Technicians in server rooms often have a heavy cord with a C19 connector and a device with the smaller C14 inlet. They need a mains adapter from C13 to C20: a C20 inlet at one end takes the cord, and a C13 connector at the other goes into the device. It must pass line, neutral and earth straight through, without fuse or electronics, and fit behind crowded racks. It is pulled out by hand, is never opened or repaired, and is used in dry rooms with device pins at up to 70 °C.

It sells in the middle of the market, where cost matters but a loose or hot contact is not forgiven. The maker moulds plugs and cord sets. Its volume pays for dedicated tooling, but hand work on each adapter must stay at loading and testing.

| Item | Target or limit |
|---|---|
| Volume | 100,000 a year |
| Size | 70 × 38 × 30 mm at most |
| Mass | 50 g at most |
| Rating | 10 A at 250 V; 15 A at 125 V |
| Contact rise | 45 K at most at 12.5 A |
| C13 end (IEC 60320) | 22.5–23.0 × 15.3–15.8 mm, at least 18 long, corners cut on earth side; takes pins 2 × 4, 16 long, 14 apart, earth 4 off their line |
| C20 end (IEC 60320) | cavity 29.0–29.5 × 21.0–21.5 mm, 18.0–19.2 deep; pins 2 thick, 13 apart, earth 8 off; line and neutral 5 wide, 13.5–15 long; earth 6 wide, 17–17.5 long |
| Pull to leave the device | 10–50 N |
| Push or pull on one C20 pin | 60 N |
| Sideways leverage from cord | 3 N m |
| Insulation over surfaces | 3 mm line to neutral, 4 mm to earth, 5 mm to the C13 face; withstands 2,000 V |
| Life | 1,000 insertions |

---

**One block or two ends on a cord**

The two standard ends take most of the length. The C13 nose needs 18 mm, the C20 cavity 19 mm and its floor about 2 mm, so 31 mm of the allowed 70 is left. A short cord between two moulded ends would need two terminations and a bend in that space. Even 200 mm of three-core cord, at roughly 0.1 g a millimetre, adds 20 g. I choose a rigid block with the ends in line, 62 mm long: 21 mm of shroud, 20 mm of grip and 21 mm of nose.

A rigid block turns the cord into a lever. The 3 N m must pass through plastic from shroud to nose, and the contacts must stay out of that path.

**Pins that lie crosswise**

The C20 pins lie parallel to the wide face, and the C13 pins stand square to it. Line and neutral also spread from 13 to 14 mm apart, and the earth offset falls from 8 to 4 mm.

I could stamp each pole in one piece from the 2 mm strip that the C20 pin needs. But a leaf's force goes with the cube of its thickness. Against 0.8 mm strip of the same shape, 2 mm is 15.6 times as stiff, or well over 100 N a leaf. So each pole is two pieces: a brass blade and a thin spring contact.

The contact is a U whose two legs straddle the edges of the blade's tail, which turns the current through the right angle without a twist. The tail is 3.2 mm wide, to fit the U. On line and neutral it is shifted 0.5 mm outward, which makes up the difference in pitch. The legs reach 3 mm sideways from the device pin's axis to the blade's outer face, which makes up the earth offset. Both earths lie on the cut-corner side, so no paths cross.

Solder would add hand work, so both legs are resistance welded to the tail in one squeeze, over a 5 mm lap. The pair is then nickel plated as one.

**The spring**

The contact is phosphor bronze, since brass would relax under lasting load and heat. Its leaves are 3 mm wide and stand 1.1 mm apart. A 2 mm pin spreads each by 0.45 mm. I estimate 8.5 N a leaf at 0.35 mm, still to be measured, and so 10.9 N at 0.45 mm. Six leaves at a friction of 0.2 then give 6 × 10.9 × 0.2 = 13.1 N, and at 0.3 they give 19.6 N. The two leaves offer 2 × 3 × 0.8 = 4.8 mm² to the current, or 3.1 A/mm² at 15 A.

The lips open to 2.5 mm, as wide as the inner end of the slot, so a pin that passes the slot also enters the contact. The strip is pierced, cut and curled in a progressive die, and the U is closed on a mandrel. The fold and the leaves' bends have an inside radius of 1.6 mm, two thicknesses. A wider bend would bring the spread lips up against their pocket. The throat is gauged to 0.1 mm each way.

**Blades that cannot move**

The blades are blanked from 2 mm strip, with 0.4 mm punch corners and bevelled tips. Line and neutral project 14 mm and earth 17.2 mm, so earth makes first and parts last. Each has a head 2.4 mm wider than its pin, shut in between the shroud's collar and the carrier. Inside the rounded corners, a 60 N pull bears on about 1.6 × 2 = 3.2 mm², or 19 MPa. A push on a power blade bears mainly on one side of its head, at about 23 MPa. That head is 0.25 mm off centre, so a blade turned the wrong way will not seat.

**Keeping soft plastic out of the springs**

Two clipped or glued halves are the obvious housing. The power contacts' pockets end 9.5 mm from the centre and the nose ends at 11.5 at most, so a tongue and groove would have to fit in a 2 mm wall beside live metal. Moulding PVC straight over the contacts would fill them.

I therefore build a closed core and mould the outside over it. The shroud is flame-retardant nylon (PA6 V0) with walls of about 2.3 mm, pulled straight from its mould. The carrier is glass-filled nylon (PA6-GF30 V0) and runs from the shroud's collar to 1.5 mm under the nose's face. Its three pockets guide the contacts but do not hold them, so bending does not load the welds.

The carrier's skirt is 0.15 mm a side smaller than the collar and is welded on ultrasonically. A pilot 0.8 mm high centres it first. The weld is 1.6 mm high and closes the core all round.

For the leverage I check three places at 3 N m:
- Carrier at the nose's root: the section modulus is about 300 mm³, so 3,000 / 300 = 10 MPa.
- Weld: the line load at the wide sides is about 3,000 × 7.75 / 3,100 = 7.5 N/mm, or 4.7 MPa over 1.6 mm.
- Shroud's floor: 2 mm thick, with 2.8 mm between collar and wall. As a cantilever, 7.5 × 2.8 / (2² / 6) gives about 32 MPa. The far edge is held too, so the true figure is lower, but this is the place to watch.

**The outside**

The body is PVC, a soft plug compound, moulded over the core and parted along its narrow sides. PVC does not stick to nylon, so it is held by shape: it fills a groove 1.6 mm high and 1.4 mm deep under the skirt, and the flutes in the carrier. One slide plugs the shroud. The other has three tapered blades that form the slots, centre the carrier and seal its windows.

The pockets are arched so that they bear the melt mostly in compression. I estimate that they would fold near 20 MPa, so the cavity is packed at 12 MPa at most. That limit is the price of thin walls in a nose of fixed size. A moulding trial must still show that the PVC fills its 0.9 mm skin at this pressure and that the pockets keep their shape.

Four ribs on each wide face and a 0.5 mm flare at the grip's foot give the fingers hold. Nothing is bought in but strip and granules.

**Order of assembly**

1. Set a contact over each blade's tail, weld, and plate the pair.
2. Press the three pairs into the shroud from the collar's side, until the heads seat.
3. Slide the carrier over the contacts and weld it to the collar.
4. Load the core into the body mould and inject the PVC.
5. Test continuity, polarity and 2,000 V on every adapter.

**Check against the brief**

- Volume: dies and moulds suit 100,000 a year, and the hand work is loading and testing. Cost is not worked out, and must be before release.
- Size: met, 62 × 34 × 26 mm of the 70 × 38 × 30 allowed.
- Mass: met, 39 g against 50 g at most.
- Rating and contact rise, with device pins at 70 °C: to be tested. At an estimated 2.5 mΩ a pole, the loss at 15 A is 2 × 15² × 0.0025 = 1.1 W.
- C13 end: met. The nose is 22.9 × 15.6 × 21 mm (22.5–23.0 × 15.3–15.8, at least 18 long). The slots narrow from 2.7 × 5.2 to 2.5 × 5.0 mm, and a pin has 27 mm before it reaches a blade's tail.
- C20 end: met. The cavity is 29.1 × 21.1 mm at the floor, 29.4 × 21.4 at the mouth before its lead-in, and 19 deep (29.0–29.5 × 21.0–21.5 × 18.0–19.2). The pins are 14 and 17.2 mm long (13.5–15 and 17–17.5).
- Pull to leave the device: to be tested, with little to spare at the loose end. A throat 0.1 mm wide of size and a pin 0.05 mm thin leave 0.375 mm of spread, and 6 × 8.5 × 0.375 / 0.35 × 0.2 = 10.9 N in all at a friction of 0.2. A throat of 1.3 mm would leave 0.275 mm and only 8 N, which is why it is 1.1 mm. At the tight end the spread is 0.525 mm, which gives 23 N at a friction of 0.3. There is no latch. All this rests on the estimated leaf force, so the pull must be measured on parts this loose, both new and aged in heat. Losing 9% of the leaf force would bring them under 10 N, and the leaves would then have to be made stiffer. The life test must cover the strain at the tight end.
- 60 N on a pin: bearing stress is about 23 MPa at most; to be tested.
- 3 N m: to be tested, with the shroud's floor as the likely weak spot. Its stress at the collar's sharp foot must first be worked out and set against the strength of warm, moist nylon. If that falls short, the foot needs a radius or the floor more thickness.
- Insulation: distances met, at 5.1 mm between the line and neutral heads, 6 mm to earth and 5.6 mm from the lips to the face, where 3, 4 and 5 mm are asked. The 2,000 V is to be tested.
- Life: to be tested. The highest strain is where the leaves run into the fold.

The adapter has no fuse, as asked, so a 16 A cord will not protect it from a device that draws too much. The panel on its grip therefore states the most that a device may draw, 10 A at 250 V or 15 A at 125 V. The letters are cut into the body's mould, so they add no work, and they stand 0.2 mm high, just below the panel's rim. The adapter has no water seal.

design.py (build123d, millimetres) builds the pieces and their assembly, and ends with product, the parts list, where each made piece names the folder of its shop programs. Its other words: bodies: what moves as one, the first standing still; joins: how the copies of a body hold; flexible: thin and springy; order: each copy with the way it comes from, and how far; yearly: how many are made in a year; spec: the ratings, loads, sizes and flows of such a product; tools: tool points with their payload.

FILE: design.py
"""Mains adapter, IEC 60320 C13 to C20, 10 A 250 V or 15 A 125 V. It stands on the shroud's mouth, earth toward -y."""
from functools import cache
from math import radians, sqrt, tan

from build123d import *

LENGTH = 62
DRAFT, SIDE_DRAFT = 0.5, 1  # along the adapter's axis; across it
AMPS, VOLTS, WATTS = 15, 250, 2500

# IEC 60320 C13 connector
NOSE_W, NOSE_T, NOSE_L = 22.9, 15.6, 21
NOSE_CHAMFER, NOSE_CHAMFER_R, NOSE_BACK_R = 5.5, 2, 3
SLOT_W, SLOT_L, SLOT_PITCH, SLOT_OFFSET = 2.7, 5.2, 14, 4
SLOT_DEPTH, SLOT_TAPER, SLOT_LEAD = 5, 1, 0.4  # down to the pockets, which gives reinforced creepage

# IEC 60320 C20 inlet: line and neutral pins 5 x 2, earth 6 x 2
INLET_W, INLET_T, INLET_R, INLET_DEPTH, INLET_LEAD, FLOOR_R = 29.1, 21.1, 2.5, 19, 0.5, 0.5
BLADE_T, BLADE_PITCH, BLADE_OFFSET = 2, 13, 8
POWER_W, POWER_L, EARTH_W, EARTH_L = 5, 14, 6, 17.2

# Shroud
SHROUD_W, SHROUD_T, SHROUD_H, SHROUD_R = 34, 26, 21, 4
MOUTH_R, HEEL_R, RIM_STEP, RIM_LAND = 1, 1.2, 0.15, 0.1  # both rounds stand back from the wall by a fine step

# Grip; its fine moulded grain is left off
GRIP_W, GRIP_T, GRIP_R, SHOULDER_L = 29.5, 21.5, 4.5, 9
FOOT = [(0, 0.5), (0.15, 0.5), (0.45, 0.15), (0.9, 0)]  # height, flare
PANEL_W, PANEL_H, PANEL_DEPTH, PANEL_BEVEL, PANEL_Z = 16, 8, 0.25, 45, 27.2
RATING = ["10A 250V", "15A 125V"]
RATING_PITCH, RATING_ROW, RATING_UNIT, RATING_STROKE, RATING_SUNK = 1.8, 3.3, 0.55, 0.3, 0.05  # raised letters, just below the panel's rim
GLYPHS = {  # each letter's path, in units from its middle
    " ": [],
    "0": [(-1, -2), (-1, 2), (1, 2), (1, -2), (-1, -2)],
    "1": [(-1, 1), (0, 2), (0, -2)],
    "2": [(-1, 2), (1, 2), (1, 0), (-1, 0), (-1, -2), (1, -2)],
    "5": [(1, 2), (-1, 2), (-1, 0), (1, 0), (1, -2), (-1, -2)],
    "A": [(-1, -2), (-1, 2), (1, 2), (1, -2), (1, 0), (-1, 0)],
    "V": [(-1, 2), (0, -2), (1, 2)],
}
RIB_COUNT, RIB_Z, RIB_PITCH, RIB_L, RIB_STEP, RIB_R, RIB_SUNK = 4, 38.6, 1.65, 11.8, 0.9, 0.55, 0.25

# Shroud's collar
COLLAR_W, COLLAR_T, COLLAR_R, COLLAR_H = 23.5, 15.5, 3, 4
TROUGH_W, TROUGH_L, RECESS_W, RECESS_L, RECESS_R = 2.4, 19.4, 4, 5.7, 0.8  # coring, between the blades' bosses
PILOT_H, PILOT_PLAY, PILOT_DRAFT = 0.8, 0.05, 10  # centres the carrier's skirt before the weld
WELD_BITE = 0.3  # a shear joint: the skirt is so much narrower than the collar, and melts its way down

# Blades' tips, heads and tails
TIP_L, TIP_ANGLE, TIP_CORNER, BLADE_R = 1.6, 20, 1, 0.4
HEAD_L, HEAD_STEP, HEAD_PLAY, BLADE_PRESS = 2.4, 1.2, 0.1, 0.05  # the head is shut in between the collar and the carrier
TAIL_L, LAP = 10, 5

# Contact: a U of spring-temper strip, whose sides run on as two leaves and two legs
STRIP_T, FOLD_R, LEAF_R = 0.8, 1.6, 1.6
LEG_L, LEG_STEP, LEG_R, FOLD_H, SADDLE_H = 9.5, 1, 0.5, 4, 2.5
LEAF_W, LEAF_ROOT, LEAF_L, LEAF_LEAN = 3, 0.3, 7.9, 7.4
LIP_W, LIP_CURL = 1.8, 45.5

# Carrier
SKIN, SIDE_SKIN, FACE_SKIN = 1.1, 0.9, 1.5  # of the body, over the carrier
CARRIER_R, CARRIER_FRONT_R, CARRIER_STEP, CARRIER_CROWN = 2.3, 3, 3.4, 9
BASE_H, BASE_R, FLANGE_H = 13.5, 2, 2
SKIRT_T, SKIRT_H = 1.4, 2.4
FLUTE_W, FLUTE_FLOOR, FLUTE_X, FLUTE_R = 4, 4.2, 7, 0.6
ARCH = [(2.5, 1.1), (2.45, 1.6), (1.35, 2.7)]  # a quarter of a pocket: room for the leaf with its lip, and for the pin
POCKET_R, FOLD_PLAY, LEG_PLAY, LAP_PLAY = 0.6, 0.1, 0.2, 0.4

GRIP_TOP = LENGTH - NOSE_L
SHOULDER_Z = GRIP_TOP - SHOULDER_L
COLLAR_TOP = SHROUD_H + COLLAR_H
CARRIER_H = LENGTH - FACE_SKIN - COLLAR_TOP
POCKET_H = LENGTH - SLOT_DEPTH - COLLAR_TOP
HEAD_TOP = COLLAR_TOP - HEAD_PLAY - INLET_DEPTH  # from the inlet's floor
TAIL_TOP = COLLAR_TOP + TAIL_L - INLET_DEPTH
TAIL_SHIFT = (SLOT_PITCH - BLADE_PITCH) / 2  # brings a power blade's tail under its contact
LEG_EDGE = (BLADE_OFFSET + BLADE_T - SLOT_OFFSET) / 2  # from the pin's axis: the legs are flush with the blade's outer face
FOLD_TOP = LEG_L + FOLD_H
LEAN_Z = FOLD_TOP + SADDLE_H + LEAF_ROOT
TIP_T = BLADE_T - 2 * TIP_L * tan(radians(TIP_ANGLE))

# Line, neutral, earth; each contact is open toward its blade.
POLES = [Pos(SLOT_PITCH / 2, SLOT_OFFSET / 2), Pos(-SLOT_PITCH / 2, SLOT_OFFSET / 2), Pos(0, -SLOT_OFFSET / 2) * Rot(Z=180)]
CONTACTS = [Pos(Z=COLLAR_TOP + TAIL_L - LAP) * pole for pole in POLES]
POWER_BLADES = [Pos(side * BLADE_PITCH / 2, BLADE_OFFSET / 2, INLET_DEPTH) * Rot(Z=turn) * Rot(X=90) for side, turn in ((1, 0), (-1, 180))]
EARTH_BLADE = Pos(0, -BLADE_OFFSET / 2, INLET_DEPTH) * Rot(X=90)
CARRIER = Pos(Z=COLLAR_TOP)


def both_sides(half):
    """The corners of a symmetric outline, from those of its +x half."""
    return half + [(-x, *rest) for x, *rest in reversed(half)]


def rounded_outline(corners):
    """A face through corners (x, y, radius)."""
    with BuildSketch() as outline:
        Polygon(*[(x, y) for x, y, _ in corners], align=None)
        for x, y, radius in corners:
            if radius:
                fillet(outline.vertices().sort_by_distance((x, y, 0))[0], radius)
    return outline.sketch


def blade_corners(width, length, shift):
    """The blade lies along y, which is 0 at the inlet's floor. Its tail fits between a contact's legs; where the tail is
    shifted, the head is shifted the other way, so that line and neutral can't change places."""
    edge, seat = width / 2, HEAD_TOP - HEAD_L
    pin = [(edge - TIP_CORNER, -length), (edge, TIP_L - length), (edge, seat)]
    head = [(edge + HEAD_STEP, seat), (edge + HEAD_STEP, HEAD_TOP)]
    tail = [(FOLD_R, HEAD_TOP), (FOLD_R, TAIL_TOP)]
    half = [(x, y, middle) for corners, middle in ((pin, 0), (head, -shift / 2), (tail, shift)) for x, y in corners]
    return [(x + middle, y, BLADE_R) for x, y, middle in both_sides(half)]


def blade(width, length, shift):
    with BuildPart() as part:
        with BuildSketch():
            add(rounded_outline(blade_corners(width, length, shift)))
        extrude(amount=BLADE_T / 2, both=True)
        with BuildSketch(Plane.YZ):  # lead-in bevels
            Polygon((-length, BLADE_T / 2), (-length, TIP_T / 2), (TIP_L - length, BLADE_T / 2), align=None)
            mirror(about=Plane.XZ)
        extrude(amount=width, both=True, mode=Mode.SUBTRACT)
    return part.part


@cache
def make_power_blade():
    return blade(POWER_W, POWER_L, TAIL_SHIFT)


@cache
def make_earth_blade():
    return blade(EARTH_W, EARTH_L, 0)


def blades():
    return [*(place * make_power_blade() for place in POWER_BLADES), EARTH_BLADE * make_earth_blade()]


def socket(width, shift):
    """A blade's way through the floor: a slot that grips it, under a seat for its head."""
    seat, fit = HEAD_TOP - HEAD_L, (width - BLADE_PRESS) / 2
    with BuildPart() as way:
        with BuildSketch():
            add(rounded_outline([(x + middle, y, r) for x, y, r, middle in both_sides([
                (fit, 0, 0, 0), (fit, seat, BLADE_R, 0), (width / 2 + HEAD_STEP + HEAD_PLAY, seat, BLADE_R, -shift / 2),
                (width / 2 + HEAD_STEP + HEAD_PLAY, HEAD_TOP + HEAD_PLAY, 0, -shift / 2)])]))
        extrude(amount=(BLADE_T - BLADE_PRESS) / 2, both=True)
    return way.part


def sockets():
    return [*(place * socket(POWER_W, TAIL_SHIFT) for place in POWER_BLADES), EARTH_BLADE * socket(EARTH_W, 0)]


def collar_section(grow=0):
    return RectangleRounded(COLLAR_W + 2 * grow, COLLAR_T + 2 * grow, COLLAR_R + grow)


@cache
def make_shroud():
    foot, top, ways = MOUTH_R + RIM_LAND, SHROUD_H - HEEL_R - RIM_LAND, sockets()
    with BuildPart() as shroud:
        with BuildSketch():
            RectangleRounded(SHROUD_W - 2 * RIM_STEP, SHROUD_T - 2 * RIM_STEP, SHROUD_R - RIM_STEP)
        extrude(amount=SHROUD_H, taper=DRAFT)
        fillet(shroud.edges().group_by(Axis.Z)[-1], HEEL_R)
        fillet(shroud.edges().group_by(Axis.Z)[0], MOUTH_R)
        with BuildSketch(Plane.XY.offset(foot)):
            RectangleRounded(SHROUD_W, SHROUD_T, SHROUD_R)
        extrude(amount=top - foot, taper=DRAFT)
        with BuildSketch(Plane.XY.offset(INLET_DEPTH)):
            RectangleRounded(INLET_W, INLET_T, INLET_R)
        extrude(amount=-INLET_DEPTH, taper=-DRAFT, mode=Mode.SUBTRACT)
        fillet(shroud.edges().filter_by_position(Axis.Z, INLET_DEPTH - 0.1, INLET_DEPTH + 0.1), FLOOR_R)
        chamfer(shroud.faces().sort_by(Axis.Z)[0].inner_wires()[0].edges(), INLET_LEAD)
        with BuildSketch(Plane.XY.offset(COLLAR_TOP - PILOT_H)):
            collar_section()
        extrude(amount=PILOT_H - COLLAR_H, taper=-DRAFT)
        with BuildSketch(Plane.XY.offset(COLLAR_TOP - PILOT_H)):
            collar_section(-WELD_BITE / 2 - PILOT_PLAY)
        extrude(amount=PILOT_H, taper=PILOT_DRAFT)
        with BuildSketch(Plane.XY.offset(COLLAR_TOP)) as coring:
            Rectangle(TROUGH_L, TROUGH_W)
            Rectangle(TROUGH_W, RECESS_L, align=(Align.CENTER, Align.MIN))
            with GridLocations(TROUGH_L - RECESS_W, 0, 2, 1):
                Rectangle(RECESS_W, RECESS_L, align=(Align.CENTER, Align.MAX))
            fillet(coring.vertices(), RECESS_R)
        extrude(amount=-COLLAR_H, taper=SIDE_DRAFT, mode=Mode.SUBTRACT)
        add(ways, mode=Mode.SUBTRACT)
    return shroud.part


@cache
def make_contact():
    """The leaves are drawn free, 1.1 apart; a pin 2 thick springs each by 0.45 at about 10.9 N. The lips open as wide as the slot."""
    side, bend_r, edge = FOLD_R + STRIP_T / 2, LEAF_R + STRIP_T / 2, LEAF_W / 2
    with BuildPart() as contact:
        with BuildSketch(Plane((0, -edge, 0))):
            Circle(FOLD_R + STRIP_T)
            Circle(FOLD_R, mode=Mode.SUBTRACT)
            split(bisect_by=Plane.XZ)
        extrude(amount=LEAN_Z)
        for turn in range(-100, 101, 20):  # a saddle between the leaves spreads their load over the fold
            with BuildSketch(Plane(Pos(0, -edge, FOLD_TOP + SADDLE_H * (turn / 90) ** 2) * Rot(Z=turn) * Plane.YZ.location)):
                with Locations((-side, SADDLE_H)):
                    Rectangle(2 * STRIP_T, 2 * SADDLE_H)
        loft(mode=Mode.SUBTRACT)
        with BuildSketch(Plane.XZ.offset(edge)):
            with BuildLine():
                leg = Line((side, 0), (side, LEAN_Z))
                lean = JernArc(leg @ 1, leg % 1, bend_r, LEAF_LEAN)
                leaf = PolarLine(lean @ 1, LEAF_L, direction=lean % 1)
                lip = JernArc(leaf @ 1, leaf % 1, bend_r, -LEAF_LEAN - LIP_CURL)
            trace(line_width=STRIP_T)
            mirror(about=Plane.YZ)
        extrude(amount=-edge - LEG_EDGE)
        throat, tip = (leaf @ 1).Y, (lip @ 1).Y
        taper = both_sides([(edge, throat, 0), (LIP_W / 2, tip, 0), (LIP_W / 2, tip + STRIP_T, 0)])
        with BuildSketch(Plane.YZ):
            add(rounded_outline([(-edge, 0, 0), (LEG_EDGE, 0, 0), (LEG_EDGE, LAP + LEG_STEP, 0), (edge, LAP + 2 * LEG_STEP, 0), *taper,
                                 (-2 * LEAF_W, throat, 0), (-2 * LEAF_W, LEG_L, 0), (-edge, LEG_L, LEG_R)]))
        extrude(amount=LEAF_W, both=True, mode=Mode.INTERSECT)
    return contact.part


def slots():
    """The three ways in for the pins of a C14 inlet."""
    with BuildPart() as ways:
        with BuildSketch(Plane.XY.offset(LENGTH)):
            with Locations(*POLES):
                Rectangle(SLOT_W, SLOT_L)
        extrude(amount=-SLOT_DEPTH, taper=SLOT_TAPER)
        with BuildSketch(Plane.XY.offset(LENGTH)):
            with Locations(*POLES):
                Rectangle(SLOT_W + 2 * SLOT_LEAD, SLOT_L + 2 * SLOT_LEAD)
        extrude(amount=-2 * SLOT_LEAD, taper=45)
    return ways.part


def pocket():
    """Room for one contact, which it guides but does not hold. Its sides are arched, to bear the body's melt in compression."""
    half, fold_top, lap_top = FOLD_R + STRIP_T, TAIL_L - LAP + LEAN_Z, TAIL_L + 2 * LEG_STEP
    arch = [*((x, -y, POCKET_R) for x, y in reversed(ARCH)), *((x, y, POCKET_R) for x, y in ARCH)]
    with BuildPart() as room:
        with BuildSketch(Plane.XY.offset(POCKET_H)):
            add(rounded_outline(both_sides(arch)))
        extrude(amount=-POCKET_H, taper=-DRAFT)
        with BuildSketch(Plane.XY.offset(fold_top)):
            with Locations((0, -LEAF_W / 2)):
                Circle(half + FOLD_PLAY)
        extrude(amount=-fold_top, taper=-DRAFT)
        with BuildSketch(Plane.XY.offset(lap_top)):
            RectangleRounded(2 * (half + LEG_PLAY), LEG_EDGE + LAP_PLAY, POCKET_R, align=(Align.CENTER, Align.MIN))
        extrude(amount=-lap_top, taper=-DRAFT)
    return room.part


def column(half, bottom, top):
    """A symmetric outline, drawn up with draft; it has its sizes where the nose leaves the grip."""
    with BuildPart() as part:
        with BuildSketch(Plane.XY.offset(bottom)):
            add(rounded_outline(both_sides(half)))
        extrude(amount=top - bottom)
        draft(part.faces().sort_by(Axis.Z)[1:-1], Plane.XY.offset(GRIP_TOP - COLLAR_TOP), DRAFT)
    return part.part


@cache
def carrier_outside():
    """The adapter's backbone: a nose and a fluted base on a flange, whose skirt fits over the shroud's collar."""
    x, y, crown, flute = NOSE_W / 2 - SIDE_SKIN, NOSE_T / 2 - SKIN, CARRIER_CROWN / 2, FLUTE_W / 2
    base_x, base_y, inner, outer = COLLAR_W / 2, COLLAR_T / 2, FLUTE_X - flute, FLUTE_X + flute
    nose = column([(crown, -y, FLUTE_R), (crown, -CARRIER_STEP, FLUTE_R), (x, -CARRIER_STEP, CARRIER_FRONT_R), (x, y, CARRIER_R),
                   (flute, y, FLUTE_R), (flute, FLUTE_FLOOR, FLUTE_R)], BASE_H, CARRIER_H)
    base = column([(inner, -base_y, FLUTE_R), (inner, -FLUTE_FLOOR, FLUTE_R), (outer, -FLUTE_FLOOR, FLUTE_R), (outer, -base_y, FLUTE_R),
                   (base_x, -base_y, BASE_R), (base_x, base_y, COLLAR_R), (flute, base_y, FLUTE_R), (flute, FLUTE_FLOOR, FLUTE_R)], FLANGE_H, BASE_H)
    with BuildPart() as outside:
        with BuildSketch(Plane.XY.offset(-SKIRT_H)):
            collar_section(SKIRT_T)
        extrude(amount=SKIRT_H + FLANGE_H, taper=SIDE_DRAFT)
        add([base, nose])
    return outside.part


@cache
def make_carrier():
    room, ways = pocket(), CARRIER.inverse() * slots()
    with BuildPart() as carrier:
        add(carrier_outside())
        with BuildSketch():
            collar_section(-WELD_BITE / 2)
        extrude(amount=-SKIRT_H, taper=-DRAFT, mode=Mode.SUBTRACT)
        with Locations(*POLES):
            add(room, mode=Mode.SUBTRACT)
        add(ways, mode=Mode.SUBTRACT)
    return carrier.part


def section(width, thickness, front_r, back_r, bevel=0):
    """An outline whose sides lean in from the parting line, y = 0."""
    x, y, lean = width / 2, thickness / 2, tan(radians(SIDE_DRAFT))
    front = [(x - bevel, -y, front_r), (x - (y - bevel) * lean, bevel - y, front_r)] if bevel else [(x - y * lean, -y, front_r)]
    return rounded_outline(both_sides([*front, (x, 0, 0), (x - y * lean, y, back_r)]))


def shoulder(start, end, z):
    """The grip's size at height z: each side runs on an arc, upright at its start."""
    fall = (start - end) / 2
    radius = (SHOULDER_L**2 + fall**2) / (2 * fall)
    return start - 2 * (radius - sqrt(radius**2 - (z - SHOULDER_Z) ** 2))


def rating_strokes():
    """The four corners of each stroke in the panel's letters."""
    for row, line in enumerate(RATING):
        for place, letter in enumerate(line):
            x, z = (place - (len(line) - 1) / 2) * RATING_PITCH, PANEL_Z + (0.5 - row) * RATING_ROW
            path = [(x + u * RATING_UNIT, z + v * RATING_UNIT) for u, v in GLYPHS[letter]]
            for (a, b), (c, d) in zip(path, path[1:]):
                share = RATING_STROKE / 2 / sqrt((c - a) ** 2 + (d - b) ** 2)
                i, j = (c - a) * share, (d - b) * share
                yield (a - i + j, b - j - i), (c + i + j, d + j - i), (c + i - j, d + j + i), (a - i - j, b - j + i)


@cache
def body_outside():
    with BuildPart() as outside:
        for height, flare in [*FOOT, (SHOULDER_Z - SHROUD_H, 0)]:
            with BuildSketch(Plane.XY.offset(SHROUD_H + height)):
                add(section(GRIP_W + 2 * flare, GRIP_T + 2 * flare, GRIP_R + flare, GRIP_R + flare))
        loft(ruled=True)
        for share in (0, 0.25, 0.5, 0.75, 1):
            z = SHOULDER_Z + share * SHOULDER_L
            with BuildSketch(Plane.XY.offset(z)):
                add(section(shoulder(GRIP_W, NOSE_W, z), shoulder(GRIP_T, NOSE_T, z), GRIP_R, GRIP_R + (NOSE_BACK_R - GRIP_R) * share**2))
        loft()
        with BuildSketch(Plane.XY.offset(GRIP_TOP)):
            add(section(NOSE_W, NOSE_T, NOSE_CHAMFER_R, NOSE_BACK_R, NOSE_CHAMFER))
        extrude(amount=NOSE_L)
        with BuildSketch(Plane.XZ.offset(GRIP_T / 2)):  # rating panel
            with Locations((0, PANEL_Z)):
                Rectangle(PANEL_W, PANEL_H)
        extrude(amount=-PANEL_DEPTH, taper=PANEL_BEVEL, mode=Mode.SUBTRACT)
        with BuildSketch(Plane.XZ.offset(GRIP_T / 2 - RATING_SUNK)):
            for corners in rating_strokes():
                Polygon(*corners, align=None)
        extrude(amount=-PANEL_DEPTH)  # rooted in the panel's floor
        for n in range(RIB_COUNT):
            z, length = RIB_Z - n * RIB_PITCH, RIB_L - n * RIB_STEP
            y = shoulder(GRIP_T, NOSE_T, z) / 2 - RIB_SUNK
            for side in (-1, 1):  # the back has the same ribs
                with BuildSketch(Plane((0, side * y, z), x_dir=(1, 0, 0), z_dir=(0, 0, -side))):
                    SlotOverall(length, 2 * RIB_R)
                    split(bisect_by=Plane.XZ)
                revolve(axis=Axis((0, side * y, z), (1, 0, 0)))
    return outside.part


@cache
def make_body():
    """It locks under the carrier's skirt and into its flutes."""
    with BuildPart() as body:
        add(body_outside())
        for piece in (make_shroud(), CARRIER * carrier_outside(), slots()):
            add(piece, mode=Mode.SUBTRACT)
    return body.part.solids().sort_by(SortBy.VOLUME)[-1]  # rooms shut inside the core stay empty


if __name__ == "__main__":
    assembly = Compound(children=[
        Location() * make_shroud(),  # Shroud-1
        *[place * make_power_blade() for place in POWER_BLADES],  # Power blade
        EARTH_BLADE * make_earth_blade(),  # Earth blade-1
        *[place * make_contact() for place in CONTACTS],  # Contact
        CARRIER * make_carrier(),  # Carrier-1
        Location() * make_body(),  # Body-1
    ])

PATHS = [("Power blade-1", "Contact-1"), ("Power blade-2", "Contact-2"), ("Earth blade-1", "Contact-3")]
POLE_NAMES, BLADE_NAMES = ["line", "neutral", "earth"], [pin for pin, _ in PATHS]

product = {
    "name": "C13 to C20 mains adapter",
    "yearly": 100000,
    "pieces": {
        "Shroud": {"folder": "shroud", "material": "PA6 V0", "finish": "black plastic"},
        "Power blade": {"folder": "power_blade", "material": "brass C260", "finish": "nickel"},
        "Earth blade": {"folder": "earth_blade", "material": "brass C260", "finish": "nickel"},
        "Contact": {"folder": "contact", "material": "phosphor bronze", "finish": "nickel", "flexible": True},
        "Carrier": {"folder": "carrier", "material": "PA6-GF30 V0", "finish": "black plastic"},
        "Body": {"folder": "body", "material": "PVC", "finish": "#242426 plastic"},
    },
    "bodies": {"adapter": ["Shroud-1"]},
    "joins": [
        *[[*path, "weld"] for path in PATHS],  # resistance welded before plating: one squeeze fuses both legs to the tail
        *[["Shroud-1", name, "press"] for name in BLADE_NAMES],
        ["Shroud-1", "Carrier-1", "weld"],  # ultrasonic, a shear joint all round; the horn bears on the flange
        *[["Body-1", name, "overmould"] for name in ("Shroud-1", "Carrier-1")],
    ],
    "order": [
        *[{"group": pole, "steps": [{"put": [pin]}, {"put": [contact], "from": [0, 0, 1], "travel": 10}]} for pole, (pin, contact) in zip(POLE_NAMES, PATHS)],
        {"put": ["Shroud-1"]},
        *[{"put": [f"@{pole}"], "from": [0, 0, 1], "travel": 25} for pole in POLE_NAMES],
        {"put": ["Carrier-1"], "from": [0, 0, 1], "travel": 36},
        {"put": ["Body-1"], "from": [0, 0, 1], "travel": 42},  # moulded in place, not slid on
    ],
    "spec": {
        "size": [SHROUD_W, SHROUD_T, LENGTH], "grams": 39, "ip": 20,  # IP20 with the cord's connector in
        "volts": VOLTS, "watts": WATTS,  # unfused; the watts pass through, and about 1 is lost in it
        "mates": [["Body-1", "C13"], ["Shroud-1", "C20"]],
        "swap": {"pull": [0, 0, -1], "grip": "Shroud-1", "tools": False},  # held by the contacts' friction; a C13 has no latch
        "amps": {name: AMPS for path in PATHS for name in path},  # at 125 V, but 10 at 250 V; the earth carries only faults
        "loads": [{"on": "Earth blade-1", "newtons": 60, "way": [0, 0, -1]}, {"on": "Power blade-1", "newtons": 60, "way": [0, 0, 1]}],
        "live": {name: VOLTS for path in PATHS[:2] for name in path},
    },
}
